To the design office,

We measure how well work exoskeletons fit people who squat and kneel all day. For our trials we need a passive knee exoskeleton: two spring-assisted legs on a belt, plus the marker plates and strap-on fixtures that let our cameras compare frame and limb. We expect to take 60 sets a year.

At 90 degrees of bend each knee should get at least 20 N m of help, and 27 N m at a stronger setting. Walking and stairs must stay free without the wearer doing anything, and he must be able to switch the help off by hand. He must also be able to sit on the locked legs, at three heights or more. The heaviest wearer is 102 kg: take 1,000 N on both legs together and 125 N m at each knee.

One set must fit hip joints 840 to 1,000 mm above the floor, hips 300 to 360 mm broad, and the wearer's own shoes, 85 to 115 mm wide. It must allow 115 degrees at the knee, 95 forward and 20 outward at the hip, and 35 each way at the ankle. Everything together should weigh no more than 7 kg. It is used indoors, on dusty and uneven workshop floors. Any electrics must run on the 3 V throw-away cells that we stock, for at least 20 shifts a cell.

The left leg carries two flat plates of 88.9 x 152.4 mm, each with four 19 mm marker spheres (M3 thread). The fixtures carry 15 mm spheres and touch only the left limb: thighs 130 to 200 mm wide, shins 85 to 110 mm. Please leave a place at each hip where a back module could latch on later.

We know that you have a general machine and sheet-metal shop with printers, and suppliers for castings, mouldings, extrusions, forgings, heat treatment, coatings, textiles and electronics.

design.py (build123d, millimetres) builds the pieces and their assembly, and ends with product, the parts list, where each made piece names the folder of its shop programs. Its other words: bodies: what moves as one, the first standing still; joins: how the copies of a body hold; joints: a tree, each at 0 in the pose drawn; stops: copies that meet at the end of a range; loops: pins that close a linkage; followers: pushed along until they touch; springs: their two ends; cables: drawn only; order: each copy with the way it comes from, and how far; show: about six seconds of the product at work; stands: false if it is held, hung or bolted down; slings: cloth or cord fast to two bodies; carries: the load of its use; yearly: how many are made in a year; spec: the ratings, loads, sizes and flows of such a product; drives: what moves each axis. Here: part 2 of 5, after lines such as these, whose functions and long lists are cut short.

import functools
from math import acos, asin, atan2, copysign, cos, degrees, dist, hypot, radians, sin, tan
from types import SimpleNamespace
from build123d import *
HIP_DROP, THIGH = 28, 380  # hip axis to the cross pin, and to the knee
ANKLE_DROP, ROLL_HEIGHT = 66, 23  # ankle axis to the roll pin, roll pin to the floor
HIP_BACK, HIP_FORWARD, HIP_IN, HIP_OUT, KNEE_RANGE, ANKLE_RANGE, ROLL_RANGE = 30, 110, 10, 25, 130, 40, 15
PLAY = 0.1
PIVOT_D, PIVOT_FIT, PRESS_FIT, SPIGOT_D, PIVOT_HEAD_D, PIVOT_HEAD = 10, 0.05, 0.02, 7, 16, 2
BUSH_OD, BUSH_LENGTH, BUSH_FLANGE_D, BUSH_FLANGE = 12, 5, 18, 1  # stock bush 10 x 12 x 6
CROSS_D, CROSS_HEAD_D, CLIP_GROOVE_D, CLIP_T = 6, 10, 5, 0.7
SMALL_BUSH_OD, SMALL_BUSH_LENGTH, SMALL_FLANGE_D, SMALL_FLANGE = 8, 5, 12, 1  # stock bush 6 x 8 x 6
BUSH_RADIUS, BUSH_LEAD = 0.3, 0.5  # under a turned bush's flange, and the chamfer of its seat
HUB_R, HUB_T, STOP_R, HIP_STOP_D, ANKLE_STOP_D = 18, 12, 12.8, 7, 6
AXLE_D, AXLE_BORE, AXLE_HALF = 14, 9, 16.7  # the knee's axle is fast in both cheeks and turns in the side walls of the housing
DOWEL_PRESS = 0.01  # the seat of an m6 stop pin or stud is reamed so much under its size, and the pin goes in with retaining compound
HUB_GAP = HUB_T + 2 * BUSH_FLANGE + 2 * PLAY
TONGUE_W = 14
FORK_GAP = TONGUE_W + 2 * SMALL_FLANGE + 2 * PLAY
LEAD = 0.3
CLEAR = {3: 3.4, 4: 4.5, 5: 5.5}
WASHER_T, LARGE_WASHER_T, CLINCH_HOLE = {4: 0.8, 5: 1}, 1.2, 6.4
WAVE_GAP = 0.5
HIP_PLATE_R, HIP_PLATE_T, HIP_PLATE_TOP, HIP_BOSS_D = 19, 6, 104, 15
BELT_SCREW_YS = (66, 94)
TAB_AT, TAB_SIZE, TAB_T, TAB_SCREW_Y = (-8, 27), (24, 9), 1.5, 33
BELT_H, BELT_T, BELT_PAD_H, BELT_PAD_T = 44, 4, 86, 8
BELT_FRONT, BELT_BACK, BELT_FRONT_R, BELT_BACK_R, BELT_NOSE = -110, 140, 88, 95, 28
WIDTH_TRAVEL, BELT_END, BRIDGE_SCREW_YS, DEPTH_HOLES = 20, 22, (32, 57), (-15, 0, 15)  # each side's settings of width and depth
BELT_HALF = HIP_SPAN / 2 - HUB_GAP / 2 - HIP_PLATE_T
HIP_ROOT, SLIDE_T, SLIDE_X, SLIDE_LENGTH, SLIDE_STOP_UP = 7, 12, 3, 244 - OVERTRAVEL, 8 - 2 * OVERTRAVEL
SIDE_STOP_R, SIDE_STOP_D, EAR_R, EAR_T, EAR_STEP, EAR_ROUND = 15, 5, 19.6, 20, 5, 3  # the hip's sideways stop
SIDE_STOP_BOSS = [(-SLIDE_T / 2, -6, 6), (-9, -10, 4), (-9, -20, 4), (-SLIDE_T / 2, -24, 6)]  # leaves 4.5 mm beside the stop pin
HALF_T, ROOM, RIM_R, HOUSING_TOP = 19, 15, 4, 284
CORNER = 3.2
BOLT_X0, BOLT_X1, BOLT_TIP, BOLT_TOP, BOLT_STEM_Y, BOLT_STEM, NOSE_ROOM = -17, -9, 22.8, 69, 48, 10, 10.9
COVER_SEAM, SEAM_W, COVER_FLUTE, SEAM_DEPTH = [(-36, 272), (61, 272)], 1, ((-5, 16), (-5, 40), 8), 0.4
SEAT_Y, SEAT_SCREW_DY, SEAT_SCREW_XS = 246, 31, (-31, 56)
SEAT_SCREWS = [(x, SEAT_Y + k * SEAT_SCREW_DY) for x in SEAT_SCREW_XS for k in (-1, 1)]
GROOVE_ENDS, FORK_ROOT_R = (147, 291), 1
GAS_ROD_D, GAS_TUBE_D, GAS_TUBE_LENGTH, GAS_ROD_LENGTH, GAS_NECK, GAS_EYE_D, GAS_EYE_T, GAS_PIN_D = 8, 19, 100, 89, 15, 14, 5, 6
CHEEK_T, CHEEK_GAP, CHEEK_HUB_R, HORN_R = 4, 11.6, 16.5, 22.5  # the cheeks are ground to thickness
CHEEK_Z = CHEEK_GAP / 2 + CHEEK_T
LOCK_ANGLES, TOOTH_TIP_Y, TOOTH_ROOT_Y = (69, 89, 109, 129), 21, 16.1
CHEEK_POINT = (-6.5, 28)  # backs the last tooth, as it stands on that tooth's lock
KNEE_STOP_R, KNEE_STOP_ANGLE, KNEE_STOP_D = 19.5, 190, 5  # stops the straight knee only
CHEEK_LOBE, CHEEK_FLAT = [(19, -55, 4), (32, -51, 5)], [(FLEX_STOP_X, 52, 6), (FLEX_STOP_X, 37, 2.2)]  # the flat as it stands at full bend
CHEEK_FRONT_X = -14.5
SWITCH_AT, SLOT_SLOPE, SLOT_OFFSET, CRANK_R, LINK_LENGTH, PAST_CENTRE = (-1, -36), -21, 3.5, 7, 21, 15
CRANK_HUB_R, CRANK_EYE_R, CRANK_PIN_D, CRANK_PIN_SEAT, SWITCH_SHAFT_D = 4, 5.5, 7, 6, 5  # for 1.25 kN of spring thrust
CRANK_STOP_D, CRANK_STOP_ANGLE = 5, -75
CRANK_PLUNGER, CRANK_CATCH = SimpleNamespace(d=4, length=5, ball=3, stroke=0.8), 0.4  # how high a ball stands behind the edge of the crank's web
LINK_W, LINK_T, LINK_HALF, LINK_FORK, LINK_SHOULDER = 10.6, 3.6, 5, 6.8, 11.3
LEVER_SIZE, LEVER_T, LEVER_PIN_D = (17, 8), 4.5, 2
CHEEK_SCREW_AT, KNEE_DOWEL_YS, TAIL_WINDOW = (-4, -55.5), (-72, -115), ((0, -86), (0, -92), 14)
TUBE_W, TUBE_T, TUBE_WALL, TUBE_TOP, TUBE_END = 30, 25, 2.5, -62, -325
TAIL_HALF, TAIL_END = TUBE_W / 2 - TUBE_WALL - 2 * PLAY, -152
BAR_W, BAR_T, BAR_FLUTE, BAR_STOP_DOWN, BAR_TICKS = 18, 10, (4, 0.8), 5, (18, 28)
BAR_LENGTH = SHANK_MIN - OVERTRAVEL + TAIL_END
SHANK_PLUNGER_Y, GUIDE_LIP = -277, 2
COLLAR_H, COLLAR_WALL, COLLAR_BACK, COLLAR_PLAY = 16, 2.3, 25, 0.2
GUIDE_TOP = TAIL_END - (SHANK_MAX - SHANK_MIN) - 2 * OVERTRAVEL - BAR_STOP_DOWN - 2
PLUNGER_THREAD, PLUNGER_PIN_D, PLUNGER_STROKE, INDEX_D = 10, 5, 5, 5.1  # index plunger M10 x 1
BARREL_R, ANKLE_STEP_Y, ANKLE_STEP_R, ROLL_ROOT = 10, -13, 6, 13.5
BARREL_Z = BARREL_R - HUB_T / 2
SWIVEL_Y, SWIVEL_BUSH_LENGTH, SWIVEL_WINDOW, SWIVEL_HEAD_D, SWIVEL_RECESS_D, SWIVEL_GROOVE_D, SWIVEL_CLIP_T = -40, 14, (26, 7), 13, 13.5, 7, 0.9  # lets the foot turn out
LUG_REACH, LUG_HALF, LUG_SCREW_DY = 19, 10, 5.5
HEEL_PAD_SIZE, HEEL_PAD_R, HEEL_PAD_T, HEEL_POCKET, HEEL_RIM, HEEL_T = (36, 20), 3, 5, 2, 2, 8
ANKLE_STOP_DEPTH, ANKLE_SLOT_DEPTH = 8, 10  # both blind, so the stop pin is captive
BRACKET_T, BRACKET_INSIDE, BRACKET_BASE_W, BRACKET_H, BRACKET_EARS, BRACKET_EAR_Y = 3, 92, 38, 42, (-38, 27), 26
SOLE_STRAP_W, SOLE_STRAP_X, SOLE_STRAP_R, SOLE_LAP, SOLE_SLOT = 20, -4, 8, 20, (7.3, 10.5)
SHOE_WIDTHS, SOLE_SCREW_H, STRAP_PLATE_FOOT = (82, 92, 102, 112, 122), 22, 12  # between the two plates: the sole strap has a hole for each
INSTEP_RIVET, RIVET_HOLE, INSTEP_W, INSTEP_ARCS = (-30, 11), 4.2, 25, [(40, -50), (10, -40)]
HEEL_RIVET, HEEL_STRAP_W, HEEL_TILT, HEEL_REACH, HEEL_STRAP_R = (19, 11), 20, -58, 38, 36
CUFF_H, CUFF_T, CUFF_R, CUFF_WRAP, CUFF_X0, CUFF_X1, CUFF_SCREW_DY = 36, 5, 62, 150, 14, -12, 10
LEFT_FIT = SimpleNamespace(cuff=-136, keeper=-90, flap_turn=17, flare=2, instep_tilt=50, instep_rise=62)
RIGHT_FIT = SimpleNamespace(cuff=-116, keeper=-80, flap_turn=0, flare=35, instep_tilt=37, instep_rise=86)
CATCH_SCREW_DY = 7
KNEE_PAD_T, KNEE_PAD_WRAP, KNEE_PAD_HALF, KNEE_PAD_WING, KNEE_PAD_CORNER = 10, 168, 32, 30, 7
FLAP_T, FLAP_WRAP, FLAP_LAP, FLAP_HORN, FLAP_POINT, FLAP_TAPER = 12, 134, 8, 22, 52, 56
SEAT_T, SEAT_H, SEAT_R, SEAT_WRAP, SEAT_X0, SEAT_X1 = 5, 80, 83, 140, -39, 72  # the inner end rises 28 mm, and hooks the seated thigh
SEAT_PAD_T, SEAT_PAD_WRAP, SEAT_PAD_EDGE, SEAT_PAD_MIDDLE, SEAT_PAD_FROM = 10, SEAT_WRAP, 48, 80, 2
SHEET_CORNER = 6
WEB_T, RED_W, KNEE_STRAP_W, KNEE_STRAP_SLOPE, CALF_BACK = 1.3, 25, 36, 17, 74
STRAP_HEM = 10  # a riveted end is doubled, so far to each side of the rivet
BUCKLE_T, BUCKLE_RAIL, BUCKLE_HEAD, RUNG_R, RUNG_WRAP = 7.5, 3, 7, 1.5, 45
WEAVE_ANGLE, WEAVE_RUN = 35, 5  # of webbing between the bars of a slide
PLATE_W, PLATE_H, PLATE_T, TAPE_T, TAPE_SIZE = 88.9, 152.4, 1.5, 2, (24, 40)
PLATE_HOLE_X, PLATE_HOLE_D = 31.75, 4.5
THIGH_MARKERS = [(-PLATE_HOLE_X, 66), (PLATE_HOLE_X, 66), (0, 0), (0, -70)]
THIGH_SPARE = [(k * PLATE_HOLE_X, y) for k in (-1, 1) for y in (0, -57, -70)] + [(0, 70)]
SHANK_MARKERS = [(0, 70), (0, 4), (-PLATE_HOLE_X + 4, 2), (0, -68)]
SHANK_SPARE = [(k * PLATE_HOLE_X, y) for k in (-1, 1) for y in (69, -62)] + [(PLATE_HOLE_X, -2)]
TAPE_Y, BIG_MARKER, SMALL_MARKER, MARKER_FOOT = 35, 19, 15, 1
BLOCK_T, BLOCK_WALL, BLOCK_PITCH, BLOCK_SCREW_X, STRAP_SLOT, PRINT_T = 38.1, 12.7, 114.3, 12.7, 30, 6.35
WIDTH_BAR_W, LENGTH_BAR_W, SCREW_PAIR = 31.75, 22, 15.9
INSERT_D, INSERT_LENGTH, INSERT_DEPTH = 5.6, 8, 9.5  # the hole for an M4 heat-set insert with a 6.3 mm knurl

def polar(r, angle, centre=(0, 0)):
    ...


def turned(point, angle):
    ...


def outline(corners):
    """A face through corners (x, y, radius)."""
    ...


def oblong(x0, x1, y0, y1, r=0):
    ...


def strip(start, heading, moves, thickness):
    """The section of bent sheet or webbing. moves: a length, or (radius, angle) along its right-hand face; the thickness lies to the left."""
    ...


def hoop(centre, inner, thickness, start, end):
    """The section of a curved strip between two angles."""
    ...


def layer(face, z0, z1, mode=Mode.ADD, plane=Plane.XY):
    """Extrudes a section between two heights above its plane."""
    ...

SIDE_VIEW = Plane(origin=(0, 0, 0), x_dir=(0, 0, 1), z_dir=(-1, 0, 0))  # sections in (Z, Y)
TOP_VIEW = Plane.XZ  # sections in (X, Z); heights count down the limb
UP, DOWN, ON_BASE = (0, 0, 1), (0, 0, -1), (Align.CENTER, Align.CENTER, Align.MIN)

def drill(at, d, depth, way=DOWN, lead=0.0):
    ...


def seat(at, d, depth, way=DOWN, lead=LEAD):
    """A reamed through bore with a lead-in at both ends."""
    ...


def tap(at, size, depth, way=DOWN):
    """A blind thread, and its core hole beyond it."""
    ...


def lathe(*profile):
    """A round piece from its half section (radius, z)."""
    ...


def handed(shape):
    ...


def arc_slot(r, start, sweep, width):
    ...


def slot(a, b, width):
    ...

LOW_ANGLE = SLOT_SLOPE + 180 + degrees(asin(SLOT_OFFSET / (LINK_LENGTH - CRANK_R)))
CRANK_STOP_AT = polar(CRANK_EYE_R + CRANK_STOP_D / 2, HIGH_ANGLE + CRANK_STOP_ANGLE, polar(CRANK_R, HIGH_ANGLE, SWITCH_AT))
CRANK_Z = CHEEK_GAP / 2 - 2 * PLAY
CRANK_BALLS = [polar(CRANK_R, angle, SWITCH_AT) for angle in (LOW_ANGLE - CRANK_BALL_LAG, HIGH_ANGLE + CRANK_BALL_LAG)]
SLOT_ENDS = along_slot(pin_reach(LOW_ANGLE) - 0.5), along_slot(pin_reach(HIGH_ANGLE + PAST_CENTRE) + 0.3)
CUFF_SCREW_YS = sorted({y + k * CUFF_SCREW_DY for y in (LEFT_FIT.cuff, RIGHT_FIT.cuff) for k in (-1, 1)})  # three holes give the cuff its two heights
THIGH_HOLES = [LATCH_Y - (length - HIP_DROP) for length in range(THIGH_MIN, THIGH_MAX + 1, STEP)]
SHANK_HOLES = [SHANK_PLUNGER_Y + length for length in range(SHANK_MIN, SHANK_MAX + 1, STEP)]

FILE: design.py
# ================================================================ knee head and shank
def cheek_plate():
    """What the outer and the inner cheek share."""
    teeth = []
    for angle in reversed(LOCK_ANGLES):  # each tooth's face lies along the bolt at its locking angle
        teeth += [(*turned((BOLT_X1, TOOTH_TIP_Y), -angle), 0.5), (*turned((BOLT_X1, TOOTH_ROOT_Y), -angle), 1.1)]
    teeth[-1] = turned((BOLT_X1, 0), -LOCK_ANGLES[0])
    horn = [turned((r, KNEE_STOP_D / 2), KNEE_STOP_ANGLE) for r in (8, HORN_R)]
    stop_flat = [(*turned(corner, -KNEE_RANGE), corner[2]) for corner in CHEEK_FLAT]
    with BuildPart() as cheek:
        with BuildSketch() as side:
            add(outline([(-TAIL_HALF, TAIL_END, 2), (TAIL_HALF, TAIL_END, 2), (TAIL_HALF, TUBE_TOP + 2, 4), *CHEEK_LOBE, *stop_flat, (*turned(CHEEK_POINT, -LOCK_ANGLES[-1]), 0.5),
                         *teeth, horn[0], (*horn[1], 1), (CHEEK_FRONT_X, -20, 6), (CHEEK_FRONT_X, TUBE_TOP + 5, 4), (-TAIL_HALF, TUBE_TOP + 1, 4)]))
            Circle(CHEEK_HUB_R)
            fillet([v for v in side.vertices() if abs(hypot(v.X, v.Y) - CHEEK_HUB_R) < 1e-4 and v.Y > -10 and abs(v.Y) > 0.01], 1.6)
            add(slot(*SLOT_ENDS, GAS_PIN_D + PLAY), mode=Mode.SUBTRACT)
            add(slot(*TAIL_WINDOW), mode=Mode.SUBTRACT)
        extrude(amount=CHEEK_T)
        seat((0, 0, CHEEK_T), AXLE_D, CHEEK_T)
        drill((*SWITCH_AT, CHEEK_T), SWITCH_SHAFT_D, CHEEK_T)
        for y in KNEE_DOWEL_YS:
            seat((0, y, CHEEK_T), 6, CHEEK_T)
        for y in CUFF_SCREW_YS:
            drill((0, y, CHEEK_T), CLEAR[5], CHEEK_T)
    return cheek.part


def make_knee_cheek():
    with BuildPart() as cheek:
        add(cheek_plate())
        drill((*CHEEK_SCREW_AT, CHEEK_T), CLEAR[3], CHEEK_T)
        seat((*CRANK_STOP_AT, CHEEK_T), CRANK_STOP_D + PLAY, CHEEK_T)
    return cheek.part


def make_inner_knee_cheek():  # holds the crank's stop and its two ball plungers
    with BuildPart() as cheek:
        add(cheek_plate())
        seat((*CRANK_STOP_AT, CHEEK_T), CRANK_STOP_D, CHEEK_T)
        for at in CRANK_BALLS:
            seat((*at, CHEEK_T), CRANK_PLUNGER.d, CHEEK_T)
    return cheek.part


def make_knee_block():  # its ledge stops the crank at the low setting
    near, far = (polar(CRANK_EYE_R, LOW_ANGLE + 90, polar(r, LOW_ANGLE, SWITCH_AT)) for r in (CRANK_R - 3, CRANK_R + 3))
    top = CRANK_STOP_AT[1] - CRANK_STOP_D + 1
    with BuildPart() as block:
        layer(outline([(-TAIL_HALF, TAIL_END, 2), (TAIL_HALF, TAIL_END, 2), (TAIL_HALF, top, 1.5), (SWITCH_AT[0], top, 5.5), (*near, 1), (*far, 0), (-TAIL_HALF, far[1] - 1, 0)]), -CHEEK_GAP / 2, CHEEK_GAP / 2)
        layer(slot(*TAIL_WINDOW), -CHEEK_GAP / 2, CHEEK_GAP / 2, Mode.SUBTRACT)
        drill((*CHEEK_SCREW_AT, CHEEK_GAP / 2), 3, CHEEK_GAP)
        for y in KNEE_DOWEL_YS:
            seat((0, y, CHEEK_GAP / 2), 6, CHEEK_GAP)
        for y in CUFF_SCREW_YS:
            drill((0, y, CHEEK_GAP / 2), 5, CHEEK_GAP)
    return block.part


LEVER_Z = CHEEK_Z + WAVE_GAP
CRANK_JOURNAL = CHEEK_T + WAVE_GAP + LEVER_T
LINK_ROOT = LINK_LENGTH - GAS_EYE_D / 2 - 0.5
WEB_GAP = LINK_T + 2 * PLAY
OUTER_WEB, INNER_WEB = (CHEEK_GAP - WEB_GAP) / 2, CRANK_Z - WEB_GAP / 2


def crank_half(journal, web):
    """A web and its journal. There is one in each cheek, so the crank pin is carried at both ends."""
    flank = 90 + degrees(asin((CRANK_EYE_R - CRANK_HUB_R) / CRANK_R))
    ends = ((CRANK_HUB_R, (0, 0)), (CRANK_EYE_R, (CRANK_R, 0)))
    layer(outline([polar(r, k * flank, centre) for k in (1, -1) for r, centre in ends[::k]]), -web, 0)
    for r, centre in ends:
        with Locations((*centre, -web)):
            Cylinder(r, web, align=ON_BASE)
    Cylinder((SWITCH_SHAFT_D - PLAY) / 2, journal, align=ON_BASE)


def make_torque_crank():
    with BuildPart() as crank:
        crank_half(CRANK_JOURNAL, OUTER_WEB)
        drill((CRANK_R, 0, 0), CRANK_PIN_SEAT, OUTER_WEB)
        drill((-SWITCH_SHAFT_D / 2, 0, CRANK_JOURNAL - LEVER_T / 2), LEVER_PIN_D, SWITCH_SHAFT_D, (1, 0, 0))
    return crank.part


def make_inner_torque_crank():  # one piece with the crank pin, which is pressed through the outer web up to its shoulder
    with BuildPart() as crank:
        crank_half(CHEEK_T, INNER_WEB)
        with Locations(Plane(origin=(CRANK_R, 0, -INNER_WEB), z_dir=DOWN)):
            Cylinder(CRANK_PIN_D / 2, WEB_GAP, align=ON_BASE)
            Cylinder((CRANK_PIN_SEAT + PRESS_FIT) / 2, WEB_GAP + OUTER_WEB - PLAY, align=ON_BASE)
        chamfer(crank.faces().sort_by(Axis.Z)[0].edges(), LEAD)
    return crank.part


def make_torque_lever():
    long, wide = LEVER_SIZE[0] / 2 + 2, LEVER_SIZE[1] / 2 + 0.5
    with BuildPart() as lever:
        layer(outline([(0, -long, 1.6), (wide, 0, 5), (0, long, 1.6), (-wide, 0, 5)]), 0, LEVER_T)
        drill((0, 0, 0), SWITCH_SHAFT_D, LEVER_T, UP)
        drill((-wide, 0, LEVER_T / 2), LEVER_PIN_D, 2 * wide, (1, 0, 0))
    return lever.part


def make_torque_link():  # a tongue between the cranks, and a fork round the gas spring's eye
    with BuildPart() as link:
        layer(slot((0, 0), (LINK_LENGTH, 0), LINK_W), -LINK_HALF, LINK_HALF)
        for z in (-LINK_HALF, LINK_T / 2):
            layer(oblong(-LINK_W, LINK_SHOULDER, -LINK_W, LINK_W), z, z + LINK_HALF - LINK_T / 2, Mode.SUBTRACT)
        layer(oblong(LINK_ROOT, 2 * LINK_LENGTH, -LINK_FORK / 2, LINK_FORK / 2, FORK_ROOT_R), -LINK_W, LINK_W, Mode.SUBTRACT, TOP_VIEW)
        drill((0, 0, LINK_HALF), CRANK_PIN_D + PLAY, 2 * LINK_HALF)
        drill((LINK_LENGTH, 0, LINK_HALF), GAS_PIN_D, 2 * LINK_HALF)
    return link.part


SPRING_PIN_R, SPRING_PIN_HALF, CLIP_GROOVE_W = (GAS_PIN_D - PIVOT_FIT) / 2, CHEEK_Z - PLAY, CLIP_T + 0.05
SPRING_PIN_PROFILE = [(SPRING_PIN_R - LEAD, -SPRING_PIN_HALF), (SPRING_PIN_R, LEAD - SPRING_PIN_HALF), (SPRING_PIN_R, SPRING_PIN_HALF - LEAD), (SPRING_PIN_R - LEAD, SPRING_PIN_HALF)]
SPRING_PIN_GROOVES = (0.05 - LINK_FORK / 2, LINK_FORK / 2 - 0.05 - CLIP_GROOVE_W)


def make_spring_pin():  # two DIN 6799 clips, size 5, keep it in the link's fork; it comes out through the cheek's slot
    with BuildPart() as pin:
        add(lathe((0, -SPRING_PIN_HALF), *SPRING_PIN_PROFILE, (0, SPRING_PIN_HALF)))
        for z in SPRING_PIN_GROOVES:
            add(make_ring(CLIP_GROOVE_D, 2 * GAS_PIN_D, CLIP_GROOVE_W, z), mode=Mode.SUBTRACT)
    return pin.part


def make_shank_tube():
    with BuildPart() as tube:
        with BuildSketch(TOP_VIEW.offset(-TUBE_TOP)):
            RectangleRounded(TUBE_W, TUBE_T, TUBE_WALL)
            Rectangle(TUBE_W - 2 * TUBE_WALL, TUBE_T - 2 * TUBE_WALL, mode=Mode.SUBTRACT)
        extrude(amount=TUBE_TOP - TUBE_END)
        for y in CUFF_SCREW_YS:
            drill((0, y, -TUBE_T / 2), CLEAR[5], TUBE_WALL, UP)
        drill((TUBE_W / 2, SHANK_PLUNGER_Y, 0), PLUNGER_THREAD + PLAY, TUBE_WALL, (-1, 0, 0))
    return tube.part


def make_left_shank_tube():
    return make_shank_tube()


def make_right_shank_tube():
    return handed(make_shank_tube())


def make_plunger_collar():  # gives the plunger a thread of one diameter; the plunger's nose pins it to the tube
    x, z = TUBE_W / 2 + COLLAR_PLAY, TUBE_T / 2 + COLLAR_PLAY
    with BuildPart() as collar:
        layer(oblong(-x - COLLAR_WALL, COLLAR_BACK, -z - COLLAR_WALL, z + COLLAR_WALL, 5), -COLLAR_H / 2, COLLAR_H / 2, plane=TOP_VIEW)
        layer(oblong(-x, x, -z, z, TUBE_WALL + COLLAR_PLAY), -COLLAR_H / 2, COLLAR_H / 2, Mode.SUBTRACT, TOP_VIEW)
        drill((COLLAR_BACK, 0, 0), PLUNGER_THREAD, COLLAR_BACK - x, (-1, 0, 0))
    return collar.part


def make_shank_guide():
    with BuildPart() as guide:
        with BuildSketch(TOP_VIEW.offset(-GUIDE_TOP)):
            RectangleRounded(TUBE_W - 2 * TUBE_WALL - 0.3, TUBE_T - 2 * TUBE_WALL - 0.3, 1)
        extrude(amount=GUIDE_TOP - TUBE_END)
        chamfer(guide.faces().sort_by(Axis.Y)[-1].edges(), 0.6)
        with BuildSketch(TOP_VIEW.offset(-TUBE_END)):
            RectangleRounded(TUBE_W, TUBE_T, TUBE_WALL)
        extrude(amount=GUIDE_LIP)
        layer(oblong(-BAR_W / 2 - 0.2, BAR_W / 2 + 0.2, -BAR_T / 2 - 0.2, BAR_T / 2 + 0.2), -GUIDE_TOP, GUIDE_LIP - TUBE_END, Mode.SUBTRACT, TOP_VIEW)
        drill((TUBE_W / 2, SHANK_PLUNGER_Y, 0), PLUNGER_THREAD + 0.3, TUBE_W / 2, (-1, 0, 0))
    return guide.part

def make_shank_bar():
    with BuildPart() as bar:
        layer(outline([(-BAR_W / 2, -BAR_W / 2, BAR_W / 2), (BAR_W / 2, -BAR_W / 2, BAR_W / 2), (BAR_W / 2, BAR_LENGTH, 1.5), (-BAR_W / 2, BAR_LENGTH, 1.5)]), -BAR_T / 2, BAR_T / 2)
        layer(slot((0, 2 * STOP_R), (0, BAR_LENGTH - 3 * BAR_STOP_DOWN), BAR_FLUTE[0]), BAR_T / 2 - BAR_FLUTE[1], BAR_T / 2, Mode.SUBTRACT)
        for y in BAR_TICKS:
            layer(oblong(-BAR_W, BAR_W, y - SEAM_W / 2, y + SEAM_W / 2), BAR_T / 2 - SEAM_DEPTH, BAR_T / 2, Mode.SUBTRACT)
        seat((0, 0, BAR_T / 2), PIVOT_D, BAR_T)
        drill((0, STOP_R, -BAR_T / 2), ANKLE_STOP_D - DOWEL_PRESS, ANKLE_STOP_DEPTH, UP, LEAD)
        drill((0, STOP_R, BAR_T / 2), 3, BAR_T)  # for driving the stop pin out
        seat((0, BAR_LENGTH - BAR_STOP_DOWN, BAR_T / 2), 4, BAR_T)
        for y in SHANK_HOLES:
            drill((BAR_W / 2, y, 0), INDEX_D, BAR_W, (-1, 0, 0))
    return bar.part


# ================================================================ hip and ankle
def fork_outline(top, top_r, root, root_r, bottom):
    gap = FORK_GAP / 2
    return outline([(-HUB_R, top, top_r), (-HUB_R, bottom), (-gap, bottom), (-gap, root, root_r), (gap, root, root_r), (gap, bottom), (HUB_R, bottom), (HUB_R, top, top_r)])


def bushed_hub(stop_start, stop_sweep, stop_d, stop_depth):
    """The seat of two bushes, and a curved stop slot."""
    layer(arc_slot(STOP_R, stop_start, stop_sweep, stop_d + 0.2), HUB_T / 2 - stop_depth, HUB_T / 2, Mode.SUBTRACT)
    seat((0, 0, HUB_T / 2), BUSH_OD, HUB_T, lead=BUSH_LEAD)


def make_hip_yoke():  # below the cross pin, each ear has a curved slot for the slide's stop pin
    ears, swing = Plane(origin=(HUB_R, -HIP_DROP, 0), x_dir=SIDE_VIEW.x_dir, z_dir=SIDE_VIEW.z_dir), HIP_IN + HIP_OUT
    with BuildPart() as yoke:
        layer(fork_outline(HUB_R, HUB_R, HIP_ROOT - HIP_DROP, 1.5, -HIP_DROP - EAR_R - 1), -EAR_T / 2, EAR_T / 2)
        with BuildSketch(ears) as side:
            add(oblong(-EAR_T / 2, EAR_T / 2, -2 * EAR_R, -EAR_STEP, EAR_ROUND))
            Circle(EAR_R, mode=Mode.INTERSECT)
            fillet(side.vertices().sort_by(Axis.Y)[:2], EAR_ROUND)
            add(oblong(-HUB_T / 2, HUB_T / 2, -EAR_STEP, HIP_DROP + 2 * HUB_R))
            add(arc_slot(SIDE_STOP_R, 270 - swing / 2, swing, SIDE_STOP_D + 0.2), mode=Mode.SUBTRACT)
        extrude(amount=2 * HUB_R, mode=Mode.INTERSECT)
        bushed_hub(90 - HIP_BACK, HIP_BACK + HIP_FORWARD, HIP_STOP_D, HUB_T)
        seat((-HUB_R, -HIP_DROP, 0), CROSS_D, 2 * HUB_R, (1, 0, 0))
    return yoke.part


SWIVEL_TOP = SWIVEL_Y + SWIVEL_BUSH_LENGTH
FORK_TOP, SWIVEL_HEAD_Y = ANKLE_DROP + SWIVEL_Y - BUSH_FLANGE, ROLL_ROOT + PIVOT_HEAD + LEAD  # above the roll pin


def make_ankle_link():  # the swivel's clip goes in through a window toward the heel
    inner, outer, (wide, high) = -HUB_T / 2, BARREL_Z + BARREL_R, SWIVEL_WINDOW
    with BuildPart() as link:
        layer(outline([(-HUB_R, HUB_R, HUB_R), (-HUB_R, SWIVEL_Y, 1), (HUB_R, SWIVEL_Y, 1), (HUB_R, HUB_R, HUB_R)]), inner, outer)
        layer(outline([(inner, 2 * HUB_R), (inner, SWIVEL_Y), (outer, SWIVEL_Y), (outer, ANKLE_STEP_Y, ANKLE_STEP_R), (-inner, ANKLE_STEP_Y), (-inner, 2 * HUB_R)]), -HUB_R, HUB_R, Mode.INTERSECT, SIDE_VIEW)
        bushed_hub(90 - ANKLE_RANGE, 2 * ANKLE_RANGE, ANKLE_STOP_D, ANKLE_SLOT_DEPTH)
        layer(oblong(-wide / 2, wide / 2, SWIVEL_TOP, SWIVEL_TOP + high, CORNER), inner, outer - 2.5, Mode.SUBTRACT)
        drill((0, SWIVEL_Y, BARREL_Z), BUSH_OD, SWIVEL_BUSH_LENGTH, (0, 1, 0), BUSH_LEAD)
    return link.part


def make_ankle_fork():  # turns under the ankle link, and bears on the flange of the swivel's bush
    with BuildPart() as fork:
        layer(fork_outline(FORK_TOP, 0, ROLL_ROOT, FORK_ROOT_R, -BARREL_R - 1), -BARREL_R, BARREL_R)
        layer(slot((0, 0), (0, 2 * FORK_TOP), 2 * BARREL_R), -HUB_R, HUB_R, Mode.INTERSECT, SIDE_VIEW)
        seat((-HUB_R, 0, 0), CROSS_D, 2 * HUB_R, (1, 0, 0))
        drill((0, ROLL_ROOT, 0), SWIVEL_RECESS_D, SWIVEL_HEAD_Y - ROLL_ROOT, (0, 1, 0))
        drill((0, SWIVEL_HEAD_Y, 0), PIVOT_D, FORK_TOP - SWIVEL_HEAD_Y, (0, 1, 0), LEAD)
    return fork.part


SWIVEL_SEAT, SWIVEL_GRIP = FORK_TOP - SWIVEL_HEAD_Y, ANKLE_DROP + SWIVEL_TOP + 2 * PLAY - SWIVEL_HEAD_Y
SWIVEL_GROOVE_W, SEAT_RADIUS, RUN_RADIUS = SWIVEL_CLIP_T + PLAY, (PIVOT_D + PRESS_FIT) / 2, (PIVOT_D - PIVOT_FIT) / 2
SWIVEL_PROFILE = [(SWIVEL_HEAD_D / 2 - 0.5, -PIVOT_HEAD), (SWIVEL_HEAD_D / 2, 0.5 - PIVOT_HEAD), (SWIVEL_HEAD_D / 2, 0), (SEAT_RADIUS, 0), (SEAT_RADIUS, SWIVEL_SEAT - LEAD),
                  (RUN_RADIUS, SWIVEL_SEAT), (RUN_RADIUS, SWIVEL_GRIP + 3 - LEAD), (RUN_RADIUS - LEAD, SWIVEL_GRIP + 3)]


def make_swivel_pin():  # pressed up through the fork; groove for a DIN 6799 clip, size 7
    with BuildPart() as pin:
        add(lathe((0, -PIVOT_HEAD), *SWIVEL_PROFILE, (0, SWIVEL_PROFILE[-1][1])))
        add(make_ring(SWIVEL_GROOVE_D, 2 * PIVOT_D, SWIVEL_GROOVE_W, SWIVEL_GRIP), mode=Mode.SUBTRACT)
    return pin.part


def roof(root, angle, z):
    """The point at z on a stop flat, which lies against the fork's root once the tongue has swung by angle."""
    return z, (root - z * sin(radians(angle))) / cos(radians(angle))


SIDE_STOP_Z, SIDE_STOP_Y = polar(SIDE_STOP_R, 270 - (HIP_OUT - HIP_IN) / 2)


def make_hip_slide():  # its stop pin stands off centre, so the leg swings further out than in
    half = SLIDE_T / 2
    with BuildPart() as slide:
        layer(outline([(-half, -SLIDE_LENGTH), (half, -SLIDE_LENGTH), (half, half, half), (-half, half, half), *SIDE_STOP_BOSS]), -TONGUE_W / 2, TONGUE_W / 2, plane=SIDE_VIEW)
        seat((-TONGUE_W / 2, 0, 0), SMALL_BUSH_OD, TONGUE_W, (1, 0, 0), BUSH_LEAD)
        seat((-TONGUE_W / 2, SIDE_STOP_Y, SIDE_STOP_Z), SIDE_STOP_D - DOWEL_PRESS, TONGUE_W, (1, 0, 0))
        for y in THIGH_HOLES:
            drill((-TONGUE_W / 2, y, 0), INDEX_D, TONGUE_W, (1, 0, 0))
        seat((0, SLIDE_STOP_UP - SLIDE_LENGTH, half), 4, SLIDE_T)
    return slide.part


HEEL_Y, HEEL_Z = HEEL_PAD_T - HEEL_POCKET - ROLL_HEIGHT, LUG_HALF - HEEL_RIM - HEEL_PAD_SIZE[1] / 2


def heel_outline(rim):
    x, z = (size / 2 + rim for size in HEEL_PAD_SIZE)
    return oblong(-x, x, HEEL_Z - z, HEEL_Z + z, HEEL_PAD_R + rim)


@functools.cache
def make_left_foot_lug():  # its heel takes the leg's load to the floor under the roll pin; the rim of a pocket takes the pad's shear
    flat = (ROLL_ROOT - LUG_HALF * cos(radians(ROLL_RANGE))) / sin(radians(ROLL_RANGE))
    with BuildPart() as lug:
        layer(outline([(-LUG_REACH, -LUG_HALF), (2 * HEEL_Z - LUG_HALF, HEEL_Y), (LUG_HALF, HEEL_Y), (*roof(ROLL_ROOT, ROLL_RANGE, LUG_HALF), 1), polar(ROLL_ROOT, 90 - ROLL_RANGE),
                       polar(ROLL_ROOT, 90 + ROLL_RANGE), (-flat, LUG_HALF, 10), (-LUG_REACH, LUG_HALF)]), -TONGUE_W / 2, TONGUE_W / 2, plane=SIDE_VIEW)
        layer(heel_outline(HEEL_RIM), -HEEL_Y - HEEL_T, -HEEL_Y, plane=TOP_VIEW)
        layer(heel_outline(PLAY), -HEEL_Y - HEEL_POCKET, -HEEL_Y, Mode.SUBTRACT, TOP_VIEW)
        seat((-TONGUE_W / 2, 0, 0), SMALL_BUSH_OD, TONGUE_W, (1, 0, 0), BUSH_LEAD)
        for k in (-1, 1):
            tap((0, k * LUG_SCREW_DY, -LUG_REACH), 4, 10.5, UP)
    return lug.part


def make_right_foot_lug():
    return handed(make_left_foot_lug())


def make_heel_pad():
    with BuildPart() as pad:
        layer(heel_outline(0), 0, HEEL_PAD_T)
    return pad.part


def make_hip_plate():
    with BuildPart() as plate:
        layer(outline([(-HIP_PLATE_R, -HIP_PLATE_R, 14), (HIP_PLATE_R, -HIP_PLATE_R, 14), (HIP_PLATE_R, HIP_PLATE_TOP, 8), (-HIP_PLATE_R, HIP_PLATE_TOP, 8)]), 0, HIP_PLATE_T)
        seat((0, 0, 0), SPIGOT_D, HIP_PLATE_T, UP)
        drill((0, STOP_R, 0), CLEAR[4], HIP_PLATE_T, UP)
        drill((TAB_AT[0], TAB_SCREW_Y, 0), 3, HIP_PLATE_T, UP)
        for y in BELT_SCREW_YS:
            drill((0, y, 0), 5, HIP_PLATE_T, UP)
    return plate.part


def make_belt_plate():
    back = -HUB_GAP / 2 - HIP_PLATE_T
    with BuildPart() as plate:
        layer(outline([(-HIP_PLATE_R, -HIP_PLATE_R, 14), (HIP_PLATE_R, -HIP_PLATE_R, 14), (HIP_PLATE_R, HIP_PLATE_TOP, 8), (-HIP_PLATE_R, HIP_PLATE_TOP, 8)]), back, -HUB_GAP / 2)
        with Locations(*[(0, y) for y in BELT_SCREW_YS]):
            Cylinder(HIP_BOSS_D / 2, HUB_GAP)
        seat((0, 0, back), PIVOT_D, HIP_PLATE_T, UP)
        drill((0, STOP_R, back), 4, HIP_PLATE_T, UP)
        for y in BELT_SCREW_YS:
            drill((0, y, back), CLEAR[5], HIP_PLATE_T + HUB_GAP, UP)
    return plate.part


def make_latch_tab():
    reach = (TAB_SIZE[0] - TAB_SIZE[1]) / 2
    with BuildPart() as tab:
        layer(slot((0, -reach), (0, reach), TAB_SIZE[1]), 0, TAB_T)
        drill((0, TAB_SCREW_Y - TAB_AT[1], 0), CLEAR[3], TAB_T, UP)
    return tab.part


SLEEVE_BORE = 4.1
STOP_SLEEVE = [(SLEEVE_BORE / 2, 0), (HIP_STOP_D / 2, 0), (HIP_STOP_D / 2, HUB_GAP), (SLEEVE_BORE / 2, HUB_GAP)]


def make_stop_sleeve():
    return lathe(*STOP_SLEEVE)


SPIGOT_RADIUS = (SPIGOT_D - PIVOT_FIT) / 2
PIN_SIZES = {  # radius and length of the step under the head and of the step beyond it, and the thread in the end
    "hip": (RUN_RADIUS, HIP_PLATE_T + HUB_GAP, SPIGOT_RADIUS, HIP_PLATE_T - 0.5, 4),
    "ankle": (SEAT_RADIUS, BAR_T, RUN_RADIUS, HUB_GAP, 5)}  # held on one side only, so it is solid and of full size where it leaves the bar
PIN_THREAD, RELIEF_R, RELIEF_DEPTH = 11, 0.75, 0.25


def pivot_profile(r, length, tip, beyond):
    """Head and both steps of a flexion pin; the head bears on Z = 0."""
    head, end = PIVOT_HEAD_D / 2, length + beyond
    shoulder = [(r - LEAD, length)] if r - LEAD > tip else []
    return [(head - 0.5, -PIVOT_HEAD), (head, 0.5 - PIVOT_HEAD), (head, 0), (r, 0), (r, length - LEAD), *shoulder, (tip, length), (tip, end - LEAD), (tip - LEAD, end)]


def pivot_pin(where):
    r, length, tip, beyond, screw = PIN_SIZES[where]
    with BuildPart() as pin:
        with BuildSketch(Plane.XZ):
            Polygon((0, -PIVOT_HEAD), *pivot_profile(r, length, tip, beyond), (0, length + beyond), align=None)
            add(slot((r - RELIEF_DEPTH + RELIEF_R, RELIEF_R), (PIVOT_HEAD_D, RELIEF_R), 2 * RELIEF_R), mode=Mode.SUBTRACT)  # run-out for the grinding wheel
        revolve(axis=Axis.Z)
        tap((0, 0, length + beyond), screw, PIN_THREAD)
    return pin.part


AXLE_SEAT_R, AXLE_RUN_R = (AXLE_D + PRESS_FIT) / 2, (AXLE_D - PIVOT_FIT) / 2


def make_knee_axle():  # hardened and ground: a press seat for both cheeks between two journals
    end = [(AXLE_SEAT_R, CHEEK_Z), (AXLE_RUN_R, CHEEK_Z), (AXLE_RUN_R, AXLE_HALF - LEAD), (AXLE_RUN_R - LEAD, AXLE_HALF), (AXLE_BORE / 2, AXLE_HALF)]
    return lathe(*end, *((r, -z) for r, z in reversed(end)))


def make_hip_pin():
    return pivot_pin("hip")


def make_ankle_pin():
    return pivot_pin("ankle")


CROSS_GRIP = 2 * HUB_R + PLAY
CROSS_R = (CROSS_D - PIVOT_FIT) / 2
CROSS_PROFILE = [(CROSS_HEAD_D / 2 - 0.5, -PIVOT_HEAD), (CROSS_HEAD_D / 2, 0.5 - PIVOT_HEAD), (CROSS_HEAD_D / 2, 0), (CROSS_R, 0), (CROSS_R, CROSS_GRIP), (CLIP_GROOVE_D / 2, CROSS_GRIP),
                 (CLIP_GROOVE_D / 2, CROSS_GRIP + CLIP_GROOVE_W), (CROSS_R, CROSS_GRIP + CLIP_GROOVE_W), (CROSS_R, CROSS_GRIP + 2.2), (CROSS_R - LEAD, CROSS_GRIP + 2.5)]


def make_cross_pin():  # groove for a DIN 6799 clip, size 5
    return lathe((0, -PIVOT_HEAD), *CROSS_PROFILE, (0, CROSS_PROFILE[-1][1]))


# ================================================================ sheet, pads and webbing
BRACKET_FOOT, INNER_SIDE = WEB_T + BRACKET_T / 2, -LUG_REACH - BRACKET_INSIDE - 2 * BRACKET_T
SOLE_SCREW_Y, SOLE_FRONT, SOLE_BACK = SOLE_SCREW_H - ROLL_HEIGHT, SOLE_STRAP_X - SOLE_STRAP_W / 2, SOLE_STRAP_X + SOLE_STRAP_W / 2
SOLE_HOLES = [SOLE_SCREW_Y + width - BRACKET_INSIDE for width in SHOE_WIDTHS]
BRACKET_MIDDLE = LUG_REACH + BRACKET_T + BRACKET_INSIDE / 2


def round_corners(builder, thickness):
    """Rounds the four corners of a bent strip."""
    across = [e for e in builder.edges().filter_by(GeomType.LINE) if abs(e.length - thickness) < 1e-4]
    fillet(across, SHEET_CORNER)


def side_plate(width, foot):
    """A plate beside the heel, with an ear for the instep strap and one for the heel strap."""
    (front, back), half = BRACKET_EARS, width / 2
    corners = [(-half, foot, 3), (-half, 19, 4), (front, BRACKET_EAR_Y, 7), (front, BRACKET_H, 7), (back, BRACKET_H, 7), (back, BRACKET_EAR_Y, 7), (half, 21, 4), (half, foot, 3)]
    layer(outline([(x, height - ROLL_HEIGHT, r) for x, height, r in corners]), 0, BRACKET_T)
    for at in (INSTEP_RIVET, HEEL_RIVET):
        drill((*at, 0), RIVET_HOLE, BRACKET_T, UP)


def make_foot_bracket():  # flat: only webbing passes under the shoe, so uneven floor has nothing to bend
    with BuildPart() as bracket:
        side_plate(BRACKET_BASE_W, BRACKET_FOOT)
        layer(oblong(SOLE_FRONT - 1, SOLE_BACK + 1, *(height - ROLL_HEIGHT for height in SOLE_SLOT), 1), 0, BRACKET_T, Mode.SUBTRACT)
        for k in (-1, 1):
            drill((0, k * LUG_SCREW_DY, 0), CLEAR[4], BRACKET_T, UP)
    return bracket.part


def make_strap_plate():  # joins the three straps on the shoe's inner side
    with BuildPart() as plate:
        side_plate(-2 * SOLE_FRONT, STRAP_PLATE_FOOT)
        drill((SOLE_STRAP_X, SOLE_SCREW_Y, 0), CLINCH_HOLE, BRACKET_T, UP)
    return plate.part


def make_sole_strap():  # sewn round the bracket's bar; the hole that its screw takes sets the width for the shoe
    top, loop = SOLE_HOLES[-1] + 8, BRACKET_FOOT
    rise = SOLE_SLOT[0] - loop
    moves = [top + ROLL_HEIGHT - SOLE_STRAP_R, (SOLE_STRAP_R, 90), BRACKET_INSIDE + BRACKET_T + loop - SOLE_STRAP_R, (loop, 90), rise, (loop, 180), rise + loop - TAIL_LIFT - 1, (1, -90), SOLE_LAP]
    with BuildPart() as strap:
        layer(strip((INNER_SIDE - WEB_T, top), -90, moves, WEB_T), -SOLE_STRAP_W / 2, SOLE_STRAP_W / 2, plane=SIDE_VIEW)
        for y in SOLE_HOLES:
            drill((0, y, INNER_SIDE), 5 + 2 * PLAY, WEB_T)
    return strap.part


CUFF_START, CUFF_MOVES = (CUFF_X0, -TUBE_T / 2), [CUFF_X0 - CUFF_X1, (CUFF_R, CUFF_WRAP)]
CUFF_CENTRE, CUFF_FRONT = (CUFF_X1, -TUBE_T / 2 - CUFF_R), CUFF_X1 - CUFF_R


def make_shin_cuff():
    with BuildPart() as cuff:
        layer(strip(CUFF_START, 180, CUFF_MOVES, CUFF_T), -CUFF_H / 2, CUFF_H / 2, plane=TOP_VIEW)
        round_corners(cuff, CUFF_T)
        for k in (-1, 1):
            drill((0, k * CUFF_SCREW_DY, -TUBE_T / 2), CLEAR[5], CUFF_T)
            drill((CUFF_FRONT, k * CATCH_SCREW_DY, CUFF_CENTRE[1]), CLEAR[4], 2 * CUFF_T, (1, 0, 0))
    return cuff.part


SEAT_CENTRE = (SEAT_X1, -HALF_T - SEAT_R)
SEAT_START, SEAT_MOVES = (SEAT_X0, -HALF_T - SEAT_T), [SEAT_X1 - SEAT_X0, (SEAT_R - SEAT_T, -SEAT_WRAP)]
SEAT_WINDOW = [(-29, -24, 10), (46, -12, 8), (46, 12, 8), (-29, 24, 10)]  # narrow where the bending is greatest
SEAT_VENT, SEAT_VENT_H = (62, 130), 44  # a second window under the pad, in degrees along the curve


def make_seat_shell():
    with BuildPart() as shell:
        layer(strip(SEAT_START, 0, SEAT_MOVES, SEAT_T), -SEAT_H / 2, SEAT_H / 2, plane=TOP_VIEW)
        layer(hoop(SEAT_CENTRE, SEAT_R / 2, SEAT_R, 90 - SEAT_VENT[1], 90 - SEAT_VENT[0]), -SEAT_VENT_H / 2, SEAT_VENT_H / 2, Mode.SUBTRACT, TOP_VIEW)
        round_corners(shell, SEAT_T)
        layer(outline(SEAT_WINDOW), -HALF_T - SEAT_T, -HALF_T, Mode.SUBTRACT)
        for x, y in SEAT_SCREWS:
            drill((x, y - SEAT_Y, -HALF_T), CLEAR[5], SEAT_T)
    return shell.part


def knee_pad_edges(u):
    """Lower and upper edge, for u from -1 on the shin's inner side to 1 on the outer, where a wing rises beside the tube."""
    corner = KNEE_PAD_CORNER * u ** 6
    return corner - KNEE_PAD_HALF, KNEE_PAD_HALF + KNEE_PAD_WING * (u + u * u) / 2 - corner


def flap_edges(u):
    """A blunt point below, and two horns that lie inside the pad."""
    return FLAP_TAPER * (hypot(u, 0.2) - 0.2) - FLAP_POINT, FLAP_LAP + FLAP_HORN * u * u


def seat_pad_edges(u):
    half = SEAT_PAD_EDGE + (SEAT_PAD_MIDDLE - SEAT_PAD_EDGE) * (1 - u * u) * (1 + 0.4 * u * u)
    return -half, half


def wrapped_pad(outer, thickness, wrap, edges):
    """Foam of even thickness curved about the Y axis, its middle on +X."""
    with BuildPart() as pad:
        for k in range(17):
            u = k / 8 - 1
            low, high = edges(u)
            with BuildSketch(Plane.XY.rotated((0, u * wrap / 2, 0))):
                add(oblong(outer - thickness, outer, low, high))
        loft()
    return pad.part


FLAP_R = CUFF_R - CUFF_T - KNEE_PAD_T
LEFT_KNEE_PAD, RIGHT_KNEE_PAD = ((CUFF_R - CUFF_T, KNEE_PAD_T, KNEE_PAD_WRAP, edges) for edges in (knee_pad_edges, lambda u: knee_pad_edges(-u)))
PAD_FLAP, SEAT_PAD = (FLAP_R, FLAP_T, FLAP_WRAP, flap_edges), (SEAT_R - SEAT_T, SEAT_PAD_T, SEAT_PAD_WRAP, seat_pad_edges)


def make_left_knee_pad():
    return wrapped_pad(*LEFT_KNEE_PAD)


def make_right_knee_pad():
    return wrapped_pad(*RIGHT_KNEE_PAD)


def make_pad_flap():  # guards the shin below the cuff; its middle is bonded inside the pad's lower edge
    return wrapped_pad(*PAD_FLAP)


def make_seat_pad():
    return wrapped_pad(*SEAT_PAD)


# A ladder lock: the webbing goes round the first rung and back under the second, which pinches the free tail on the loaded run.
TAIL_LIFT, WRAP_R = 2 * WEB_T + PLAY, RUNG_R + WEB_T
RUNG_SLOPE = (WRAP_R - RUNG_R - TAIL_LIFT + (WRAP_R + RUNG_R) * cos(radians(RUNG_WRAP))) / sin(radians(RUNG_WRAP))
RUNG_PITCH = (WRAP_R + RUNG_R) * sin(radians(RUNG_WRAP)) + RUNG_SLOPE * cos(radians(RUNG_WRAP))
RUNGS = [(0, WRAP_R), (-RUNG_PITCH, TAIL_LIFT + RUNG_R)]


def round_rungs(fall=0):
    """The moves of webbing through a ladder lock; its tail falls away by this angle."""
    return [(WRAP_R, 180 + RUNG_WRAP), RUNG_SLOPE, (RUNG_R, fall - RUNG_WRAP)]


def back_along(moves):
    """The moves of a tail that lies back on these."""
    return [(move[0] - copysign(TAIL_LIFT, move[1]), -move[1]) if isinstance(move, tuple) else move for move in reversed(moves)]


def with_tail(moves):
    """These moves, the ladder lock, and the tail."""
    return [*moves, RUNG_PITCH, *round_rungs(), *back_along(moves)]


def ladder_lock(webbing):
    """The end of a buckle. The webbing comes along +X with its back on Y = 0. Returns the half width between the rails."""
    half = webbing / 2 + 0.5
    layer(oblong(-RUNG_PITCH - 3, BUCKLE_HEAD, 0, BUCKLE_T, 1.4), -half - BUCKLE_RAIL, half + BUCKLE_RAIL)
    layer(oblong(-20, WRAP_R + 0.7, 0, BUCKLE_T), -half, half, Mode.SUBTRACT)
    with Locations(*RUNGS):
        Cylinder(RUNG_R, 2 * half)
    return half


def socket_length(webbing):
    return round(0.8 * webbing)


def buckle_reach(webbing):
    """From the middle of a side-release buckle to the first rung of each half."""
    return BUCKLE_HEAD + socket_length(webbing) / 2


def make_buckle_socket(webbing):
    length = socket_length(webbing)
    with BuildPart() as socket:
        half = ladder_lock(webbing)
        side = half + BUCKLE_RAIL
        layer(oblong(BUCKLE_HEAD - 3, BUCKLE_HEAD + length, 0, BUCKLE_T, 1.4), -side, side)
        layer(oblong(BUCKLE_HEAD, BUCKLE_HEAD + length, 1.5, BUCKLE_T - 1.5), -half - 1, half + 1, Mode.SUBTRACT)
        for z in (-side, side):
            layer(oblong(BUCKLE_HEAD + 1, BUCKLE_HEAD + length / 2, z - 4, z + 4, 2), -BUCKLE_T, 0, Mode.SUBTRACT, TOP_VIEW)
    return socket.part


def make_buckle_plug(webbing):
    barb, tip = BUCKLE_HEAD + socket_length(webbing) / 2 + PLAY, BUCKLE_HEAD + socket_length(webbing) - 1.5
    with BuildPart() as plug:
        half = ladder_lock(webbing)
        prong = [(BUCKLE_HEAD, half - 1.5), (tip, half - 1.5), (tip, half), (barb + 2, half + 2.5), (barb, half + 2.5), (barb, half + 0.8), (BUCKLE_HEAD, half + 0.8)]
        for face in (outline(prong), outline([(x, -z) for x, z in prong]), oblong(BUCKLE_HEAD, tip, -2, 2)):
            layer(face, 1.7 - BUCKLE_T, -1.7, plane=TOP_VIEW)
    return plug.part


BELT_MIDDLE = sum(BELT_SCREW_YS) / 2
BELT_CORNER = (BELT_FRONT + BELT_FRONT_R, BELT_FRONT_R - BELT_HALF)
BELT_SIDE, BELT_REAR = BELT_BACK - BELT_BACK_R - BELT_CORNER[0], BELT_HALF - BELT_BACK_R - BELT_END
BELT_PAD_NOSE, BELT_PAD_HOLE, BELT_STRAP_W, BELT_TAIL_WRAP = 55, 12, 38, 45
BELT_HEM, BELT_RIVET_ZS = (13, BELT_NOSE), (-9, 9)  # degrees round the front corner, and heights from the middle of the belt
BELT_RIVET_ANGLE = 270 - sum(BELT_HEM) / 2


def belt_course(inset, nose):
    """Start, heading and moves of the left half belt, from its nose round to the wearer's back."""
    return polar(BELT_FRONT_R - inset, 270 - nose, BELT_CORNER), -nose, [(BELT_FRONT_R - inset, nose), BELT_SIDE, (BELT_BACK_R - inset, 90), BELT_REAR]


def make_belt():  # one half, drawn upright about the middle between the hips; turned over it serves the right side
    with BuildPart() as belt:
        layer(strip(*belt_course(0, BELT_NOSE), BELT_T), -BELT_H / 2, BELT_H / 2)
        round_corners(belt, BELT_T)
        for x in DEPTH_HOLES:
            for y in BELT_SCREW_YS:
                drill((x, -BELT_HALF, y - BELT_MIDDLE), CLEAR[5], BELT_T, (0, 1, 0))
        for y in BRIDGE_SCREW_YS:
            drill((BELT_BACK, -y, 0), CLINCH_HOLE, BELT_T, (-1, 0, 0))
        for z in BELT_RIVET_ZS:
            drill((*BELT_CORNER, z), RIVET_HOLE, BELT_FRONT_R + 1, (*polar(1, BELT_RIVET_ANGLE), 0))
    return belt.part


def make_belt_bridge():  # two screws in each slot clamp a half belt to it
    near, far = BRIDGE_SCREW_YS[0] - WIDTH_TRAVEL, BRIDGE_SCREW_YS[1] + WIDTH_TRAVEL
    with BuildPart() as bridge:
        with BuildSketch():
            RectangleRounded(2 * far + 18, BELT_H, SHEET_CORNER)
            with GridLocations(near + far, 0, 2, 1):
                SlotOverall(far - near + 5 + 2 * PLAY, CLEAR[5], mode=Mode.SUBTRACT)
        extrude(amount=BELT_T)
    return bridge.part


def make_belt_pad():  # the heads of the belt screws and the bridge's nuts lie sunk in its holes
    with BuildPart() as pad:
        layer(strip(*belt_course(BELT_T, BELT_PAD_NOSE), BELT_PAD_T), -BELT_PAD_H / 2, BELT_PAD_H / 2)
        for y in BELT_SCREW_YS:
            layer(slot((DEPTH_HOLES[0], y - BELT_MIDDLE), (DEPTH_HOLES[-1], y - BELT_MIDDLE), BELT_PAD_HOLE), 0, BELT_HALF, Mode.SUBTRACT, Plane.XZ)
        for y in BRIDGE_SCREW_YS:
            drill((BELT_BACK, -y, 0), BELT_PAD_HOLE, BELT_T + BELT_PAD_T, (-1, 0, 0))
    return pad.part


def make_belt_strap():  # one on each half belt, each with a tail to pull
    start, straight = 270 - BELT_HEM[0], -BELT_CORNER[1] - buckle_reach(BELT_STRAP_W) - RUNG_PITCH
    moves = [(BELT_FRONT_R, BELT_HEM[0] + BELT_TAIL_WRAP - 90), *with_tail([(BELT_FRONT_R, -BELT_TAIL_WRAP), straight])]
    with BuildPart() as strap:
        for section in (strip(polar(BELT_FRONT_R, start, BELT_CORNER), start - 90, moves, WEB_T), hoop(BELT_CORNER, BELT_FRONT_R, 2 * WEB_T, 270 - BELT_HEM[1], start)):
            layer(section, -BELT_STRAP_W / 2, BELT_STRAP_W / 2)
        for z in BELT_RIVET_ZS:
            drill((*BELT_CORNER, z), RIVET_HOLE, BELT_FRONT_R + 3 * WEB_T, (*polar(1, BELT_RIVET_ANGLE), 0))
    return strap.part


# A three-bar slide: both layers of webbing go under the outer bars and over the middle one, and hold by friction.
WEAVE = [(RUNG_R + TAIL_LIFT, WEAVE_ANGLE), WEAVE_RUN, (RUNG_R, -2 * WEAVE_ANGLE), WEAVE_RUN, (RUNG_R + TAIL_LIFT, WEAVE_ANGLE)]
WEAVE_HALF, WEAVE_DIP = polar(WEAVE_RUN, WEAVE_ANGLE, polar(2 * RUNG_R + TAIL_LIFT, WEAVE_ANGLE - 90))


def make_slide(webbing):
    half, high = webbing / 2 + 0.5, RUNG_R + TAIL_LIFT
    with BuildPart() as slide:
        with Locations((-WEAVE_HALF, high), (0, high + WEAVE_DIP), (WEAVE_HALF, high)):
            Cylinder(RUNG_R, 2 * half)
        for z in (half, -half - BUCKLE_RAIL):
            layer(oblong(-10, 10, 0.4, 6.2, 1.5), z, z + BUCKLE_RAIL)
    return slide.part


def make_strap_keeper():
    with BuildPart() as keeper:
        with BuildSketch(TOP_VIEW):
            RectangleRounded(TUBE_W + 2 * WEB_T, TUBE_T + 2 * WEB_T, TUBE_WALL + WEB_T)
            RectangleRounded(TUBE_W, TUBE_T, TUBE_WALL, mode=Mode.SUBTRACT)
        extrude(amount=KNEE_STRAP_W / 2, both=True)
    return keeper.part


KNEE_STRAP_END, KNEE_TAIL, STRAP_SLIDE_X = 215, 10, 12  # the tongue's first rung as an angle about the cuff's centre; the tail's free end, and its slide

def knee_strap(fit):
    """From the keeper up to the back of the calf, down round it to the cuff's height, level along the inner side to the catch's tongue, and back as a free tail."""
    x, inner, wrap = TUBE_W / 2 + WEB_T, CUFF_CENTRE[1] - CUFF_R, 270 - KNEE_STRAP_END
    fall, tail_r = degrees(atan2(RUNG_PITCH, CUFF_R + RUNGS[1][1])), hypot(RUNG_PITCH, CUFF_R + RUNGS[1][1]) - RUNG_R
    woven, level = STRAP_SLIDE_X + WEAVE_HALF, [*WEAVE, STRAP_SLIDE_X - WEAVE_HALF - CUFF_X1]
    with BuildPart() as strap:
        path = outline([(x, 4, 0), (x + WEB_T, 4, 0), (x + WEB_T, -HALF_T - 1, 2), (CALF_BACK + WEB_T, -28, 42 + WEB_T), (CALF_BACK + WEB_T, inner - WEB_T, 52 + WEB_T), (woven, inner - WEB_T, 0),
                        (woven, inner, 0), (CALF_BACK, inner, 52), (CALF_BACK, -28 - 0.87 * WEB_T, 42), (x, -HALF_T - 1 - 0.87 * WEB_T, 2 + WEB_T)])
        layer(path, 40, 200, plane=TOP_VIEW)
        layer(strip((woven, inner), 180, [*level, (CUFF_R, -wrap), *round_rungs(fall), (tail_r, wrap - fall), *back_along(level), KNEE_TAIL], WEB_T), 40, 200, plane=TOP_VIEW)
        rise, half = tan(radians(KNEE_STRAP_SLOPE)), KNEE_STRAP_W / 2
        top, turn = fit.keeper - 8 + (CALF_BACK - x) * rise, inner + 58
        band = lambda middle: outline([(u, y - half) for u, y in middle] + [(u, y + half) for u, y in reversed(middle)])
        with BuildPart(mode=Mode.PRIVATE) as course:
            layer(band([(0, fit.keeper - 8), (x, fit.keeper - 8), (CALF_BACK - 1, top), (90, top)]), turn, 20)
            layer(band([(inner - 10, fit.cuff), (inner + 4, fit.cuff), (turn - 4, top), (turn, top)]), -90, 0, plane=SIDE_VIEW)
            layer(oblong(-100, 0, fit.cuff - half, fit.cuff + half), inner - 10, 0)
        add(course.part, mode=Mode.INTERSECT)
    return strap.part


def make_left_knee_strap():
    return knee_strap(LEFT_FIT)


def make_right_knee_strap():
    return handed(knee_strap(RIGHT_FIT))


CATCH_W, BLADE_LIFT, BLADE_T, BLADE_W, BLADE_NECK, BLADE_NOTCH = 22, 5, 2.2, 19, 15, 3
CATCH_SECTION = [(2, 15), (-6, 15, 3), (-14.5, 9, 4), (-14.5, -10, 8), (-10.5, -24, 1.2), (-8, -23, 1.2), (-11.6, -10, 6), (-11.6, 4, 1.2), (-9, 4, 1.2), (-9, -13, 2), (2, -13)]


def blade(centre, middle, start, end, play, mode, plane):
    """The notched blade of the catch's tongue, or its way: curved round the cuff, between two angles from the notch."""
    notch = BLADE_NOTCH - play
    for a, b, width in ((start, -notch, BLADE_W), (-notch, notch, BLADE_NECK), (notch, end, BLADE_W)):
        layer(hoop(centre, CUFF_R + BLADE_LIFT - play, BLADE_T + 2 * play, middle + a, middle + b), -width / 2 - play, width / 2 + play, mode, plane)


def make_cuff_catch():  # two screws from inside the cuff hold it; its spring lever lifts two teeth out of the tongue's notches
    with BuildPart() as catch:
        layer(outline(CATCH_SECTION), -CATCH_W / 2, CATCH_W / 2)
        drill((CUFF_R, -30, 0), 2 * CUFF_R, 60, (0, 1, 0))
        blade((CUFF_R, 0), 180, -12, 12, PLAY, Mode.SUBTRACT, TOP_VIEW)
        for k in (-1, 1):
            drill((2, k * CATCH_SCREW_DY, 0), 4, 2 + BLADE_LIFT, (-1, 0, 0))
    return catch.part


def make_catch_tongue():
    wrap = KNEE_STRAP_END - 180
    with BuildPart() as tongue:
        ladder_lock(KNEE_STRAP_W)
        blade((0, -CUFF_R), 90 - wrap, -8, wrap - 4, 0, Mode.ADD, Plane.XY)
    return tongue.part


STRAP_SIDE = -BRACKET_INSIDE / 2 - BRACKET_T


def foot_strap(moves, width, ends):
    """Webbing that rises from the outside of a side plate, with its ends doubled away from the shoe; the rivets lie on the X axis."""
    with BuildPart() as strap:
        layer(strip((STRAP_SIDE, -STRAP_HEM), 90, moves, WEB_T), -width / 2, width / 2)
        for k in ends:
            layer(oblong(k * STRAP_SIDE, k * (STRAP_SIDE - 2 * WEB_T), -STRAP_HEM, STRAP_HEM), -width / 2, width / 2)
        drill((-BRACKET_INSIDE, 0, 0), RIVET_HOLE, 2 * BRACKET_INSIDE, (1, 0, 0))
    return strap.part


def make_instep_strap(fit):  # one from each side plate to the buckle on the instep, each with a tail to pull
    (side, angle), (top, _) = INSTEP_ARCS
    across, up = polar(top - side, angle, (side, top))
    straight = -STRAP_SIDE - across - buckle_reach(INSTEP_W) - RUNG_PITCH
    return foot_strap([2 * STRAP_HEM + 2, *with_tail([fit.instep_rise - up - STRAP_HEM - 2, *INSTEP_ARCS, straight])], INSTEP_W, [1])


def make_heel_strap():  # the instep strap draws the shoe back into it
    side, corner = STRAP_HEM + HEEL_REACH - HEEL_STRAP_R, (HEEL_STRAP_R, -90)
    return foot_strap([side, corner, -2 * (STRAP_SIDE + HEEL_STRAP_R), corner, side], HEEL_STRAP_W, [1, -1])


# ================================================================ marker plates and fixtures
def marker_plate(markers, spare):
    with BuildPart() as plate:
        with BuildSketch():
            RectangleRounded(PLATE_W, PLATE_H, 1)
            with Locations(*markers):
                Circle(CLEAR[3] / 2, mode=Mode.SUBTRACT)
            with Locations(*spare):
                Circle(PLATE_HOLE_D / 2, mode=Mode.SUBTRACT)
        extrude(amount=PLATE_T)
    return plate.part


def make_thigh_marker_plate():
    return marker_plate(THIGH_MARKERS, THIGH_SPARE)


def make_shank_marker_plate():
    return marker_plate(SHANK_MARKERS, SHANK_SPARE)


def make_foam_tape():
    with BuildPart() as tape:
        Box(TAPE_SIZE[0] - 4, TAPE_SIZE[1], TAPE_T, align=ON_BASE)
    return tape.part


def make_marker(d):
    with BuildPart() as marker:
        with Locations((0, 0, d / 2 + MARKER_FOOT - 0.5)):
            Sphere(d / 2)
        Cylinder(3.5, 3, align=ON_BASE)
        drill((0, 0, 0), 3, 8, UP)
    return marker.part


def arch_at(f, x):
    """Where the arch lies across the block at depth x."""
    return f.reach - (f.arch ** 2 - (BLOCK_WALL + f.arch - x) ** 2) ** 0.5


def insert_holes(f):  # for M4 heat-set inserts
    return [((BLOCK_SCREW_X, 0, 0), (0, 1, 0)), *(((0, y, 0), (1, 0, 0)) for y in (f.hole, f.hole + SCREW_PAIR))]


def corner_block(f):
    foot = f.depth - f.foot_bar
    with BuildPart() as block:
        with BuildSketch(Plane.XY.offset(-BLOCK_T / 2)) as side:
            Rectangle(f.depth, f.reach, align=Align.MIN)
            with Locations((BLOCK_WALL + f.arch, f.reach)):
                Circle(f.arch, mode=Mode.SUBTRACT)
            fillet(side.vertices(), 1.5)
        extrude(amount=BLOCK_T)
        chamfer(block.faces().filter_by(Plane.XY).edges(), 0.8)
        layer(oblong(foot - f.slot, foot, -STRAP_SLOT / 2, STRAP_SLOT / 2, 1.5), -f.reach, 1, Mode.SUBTRACT, Plane.XZ)
        for at, way in insert_holes(f):
            drill(at, INSERT_D, INSERT_DEPTH, way)
    return block.part


def bar_slot(f):
    """The ends of the width bar's slot, from the fixture's inner side."""
    return f.narrow - f.hole - SCREW_PAIR, f.wide - f.hole
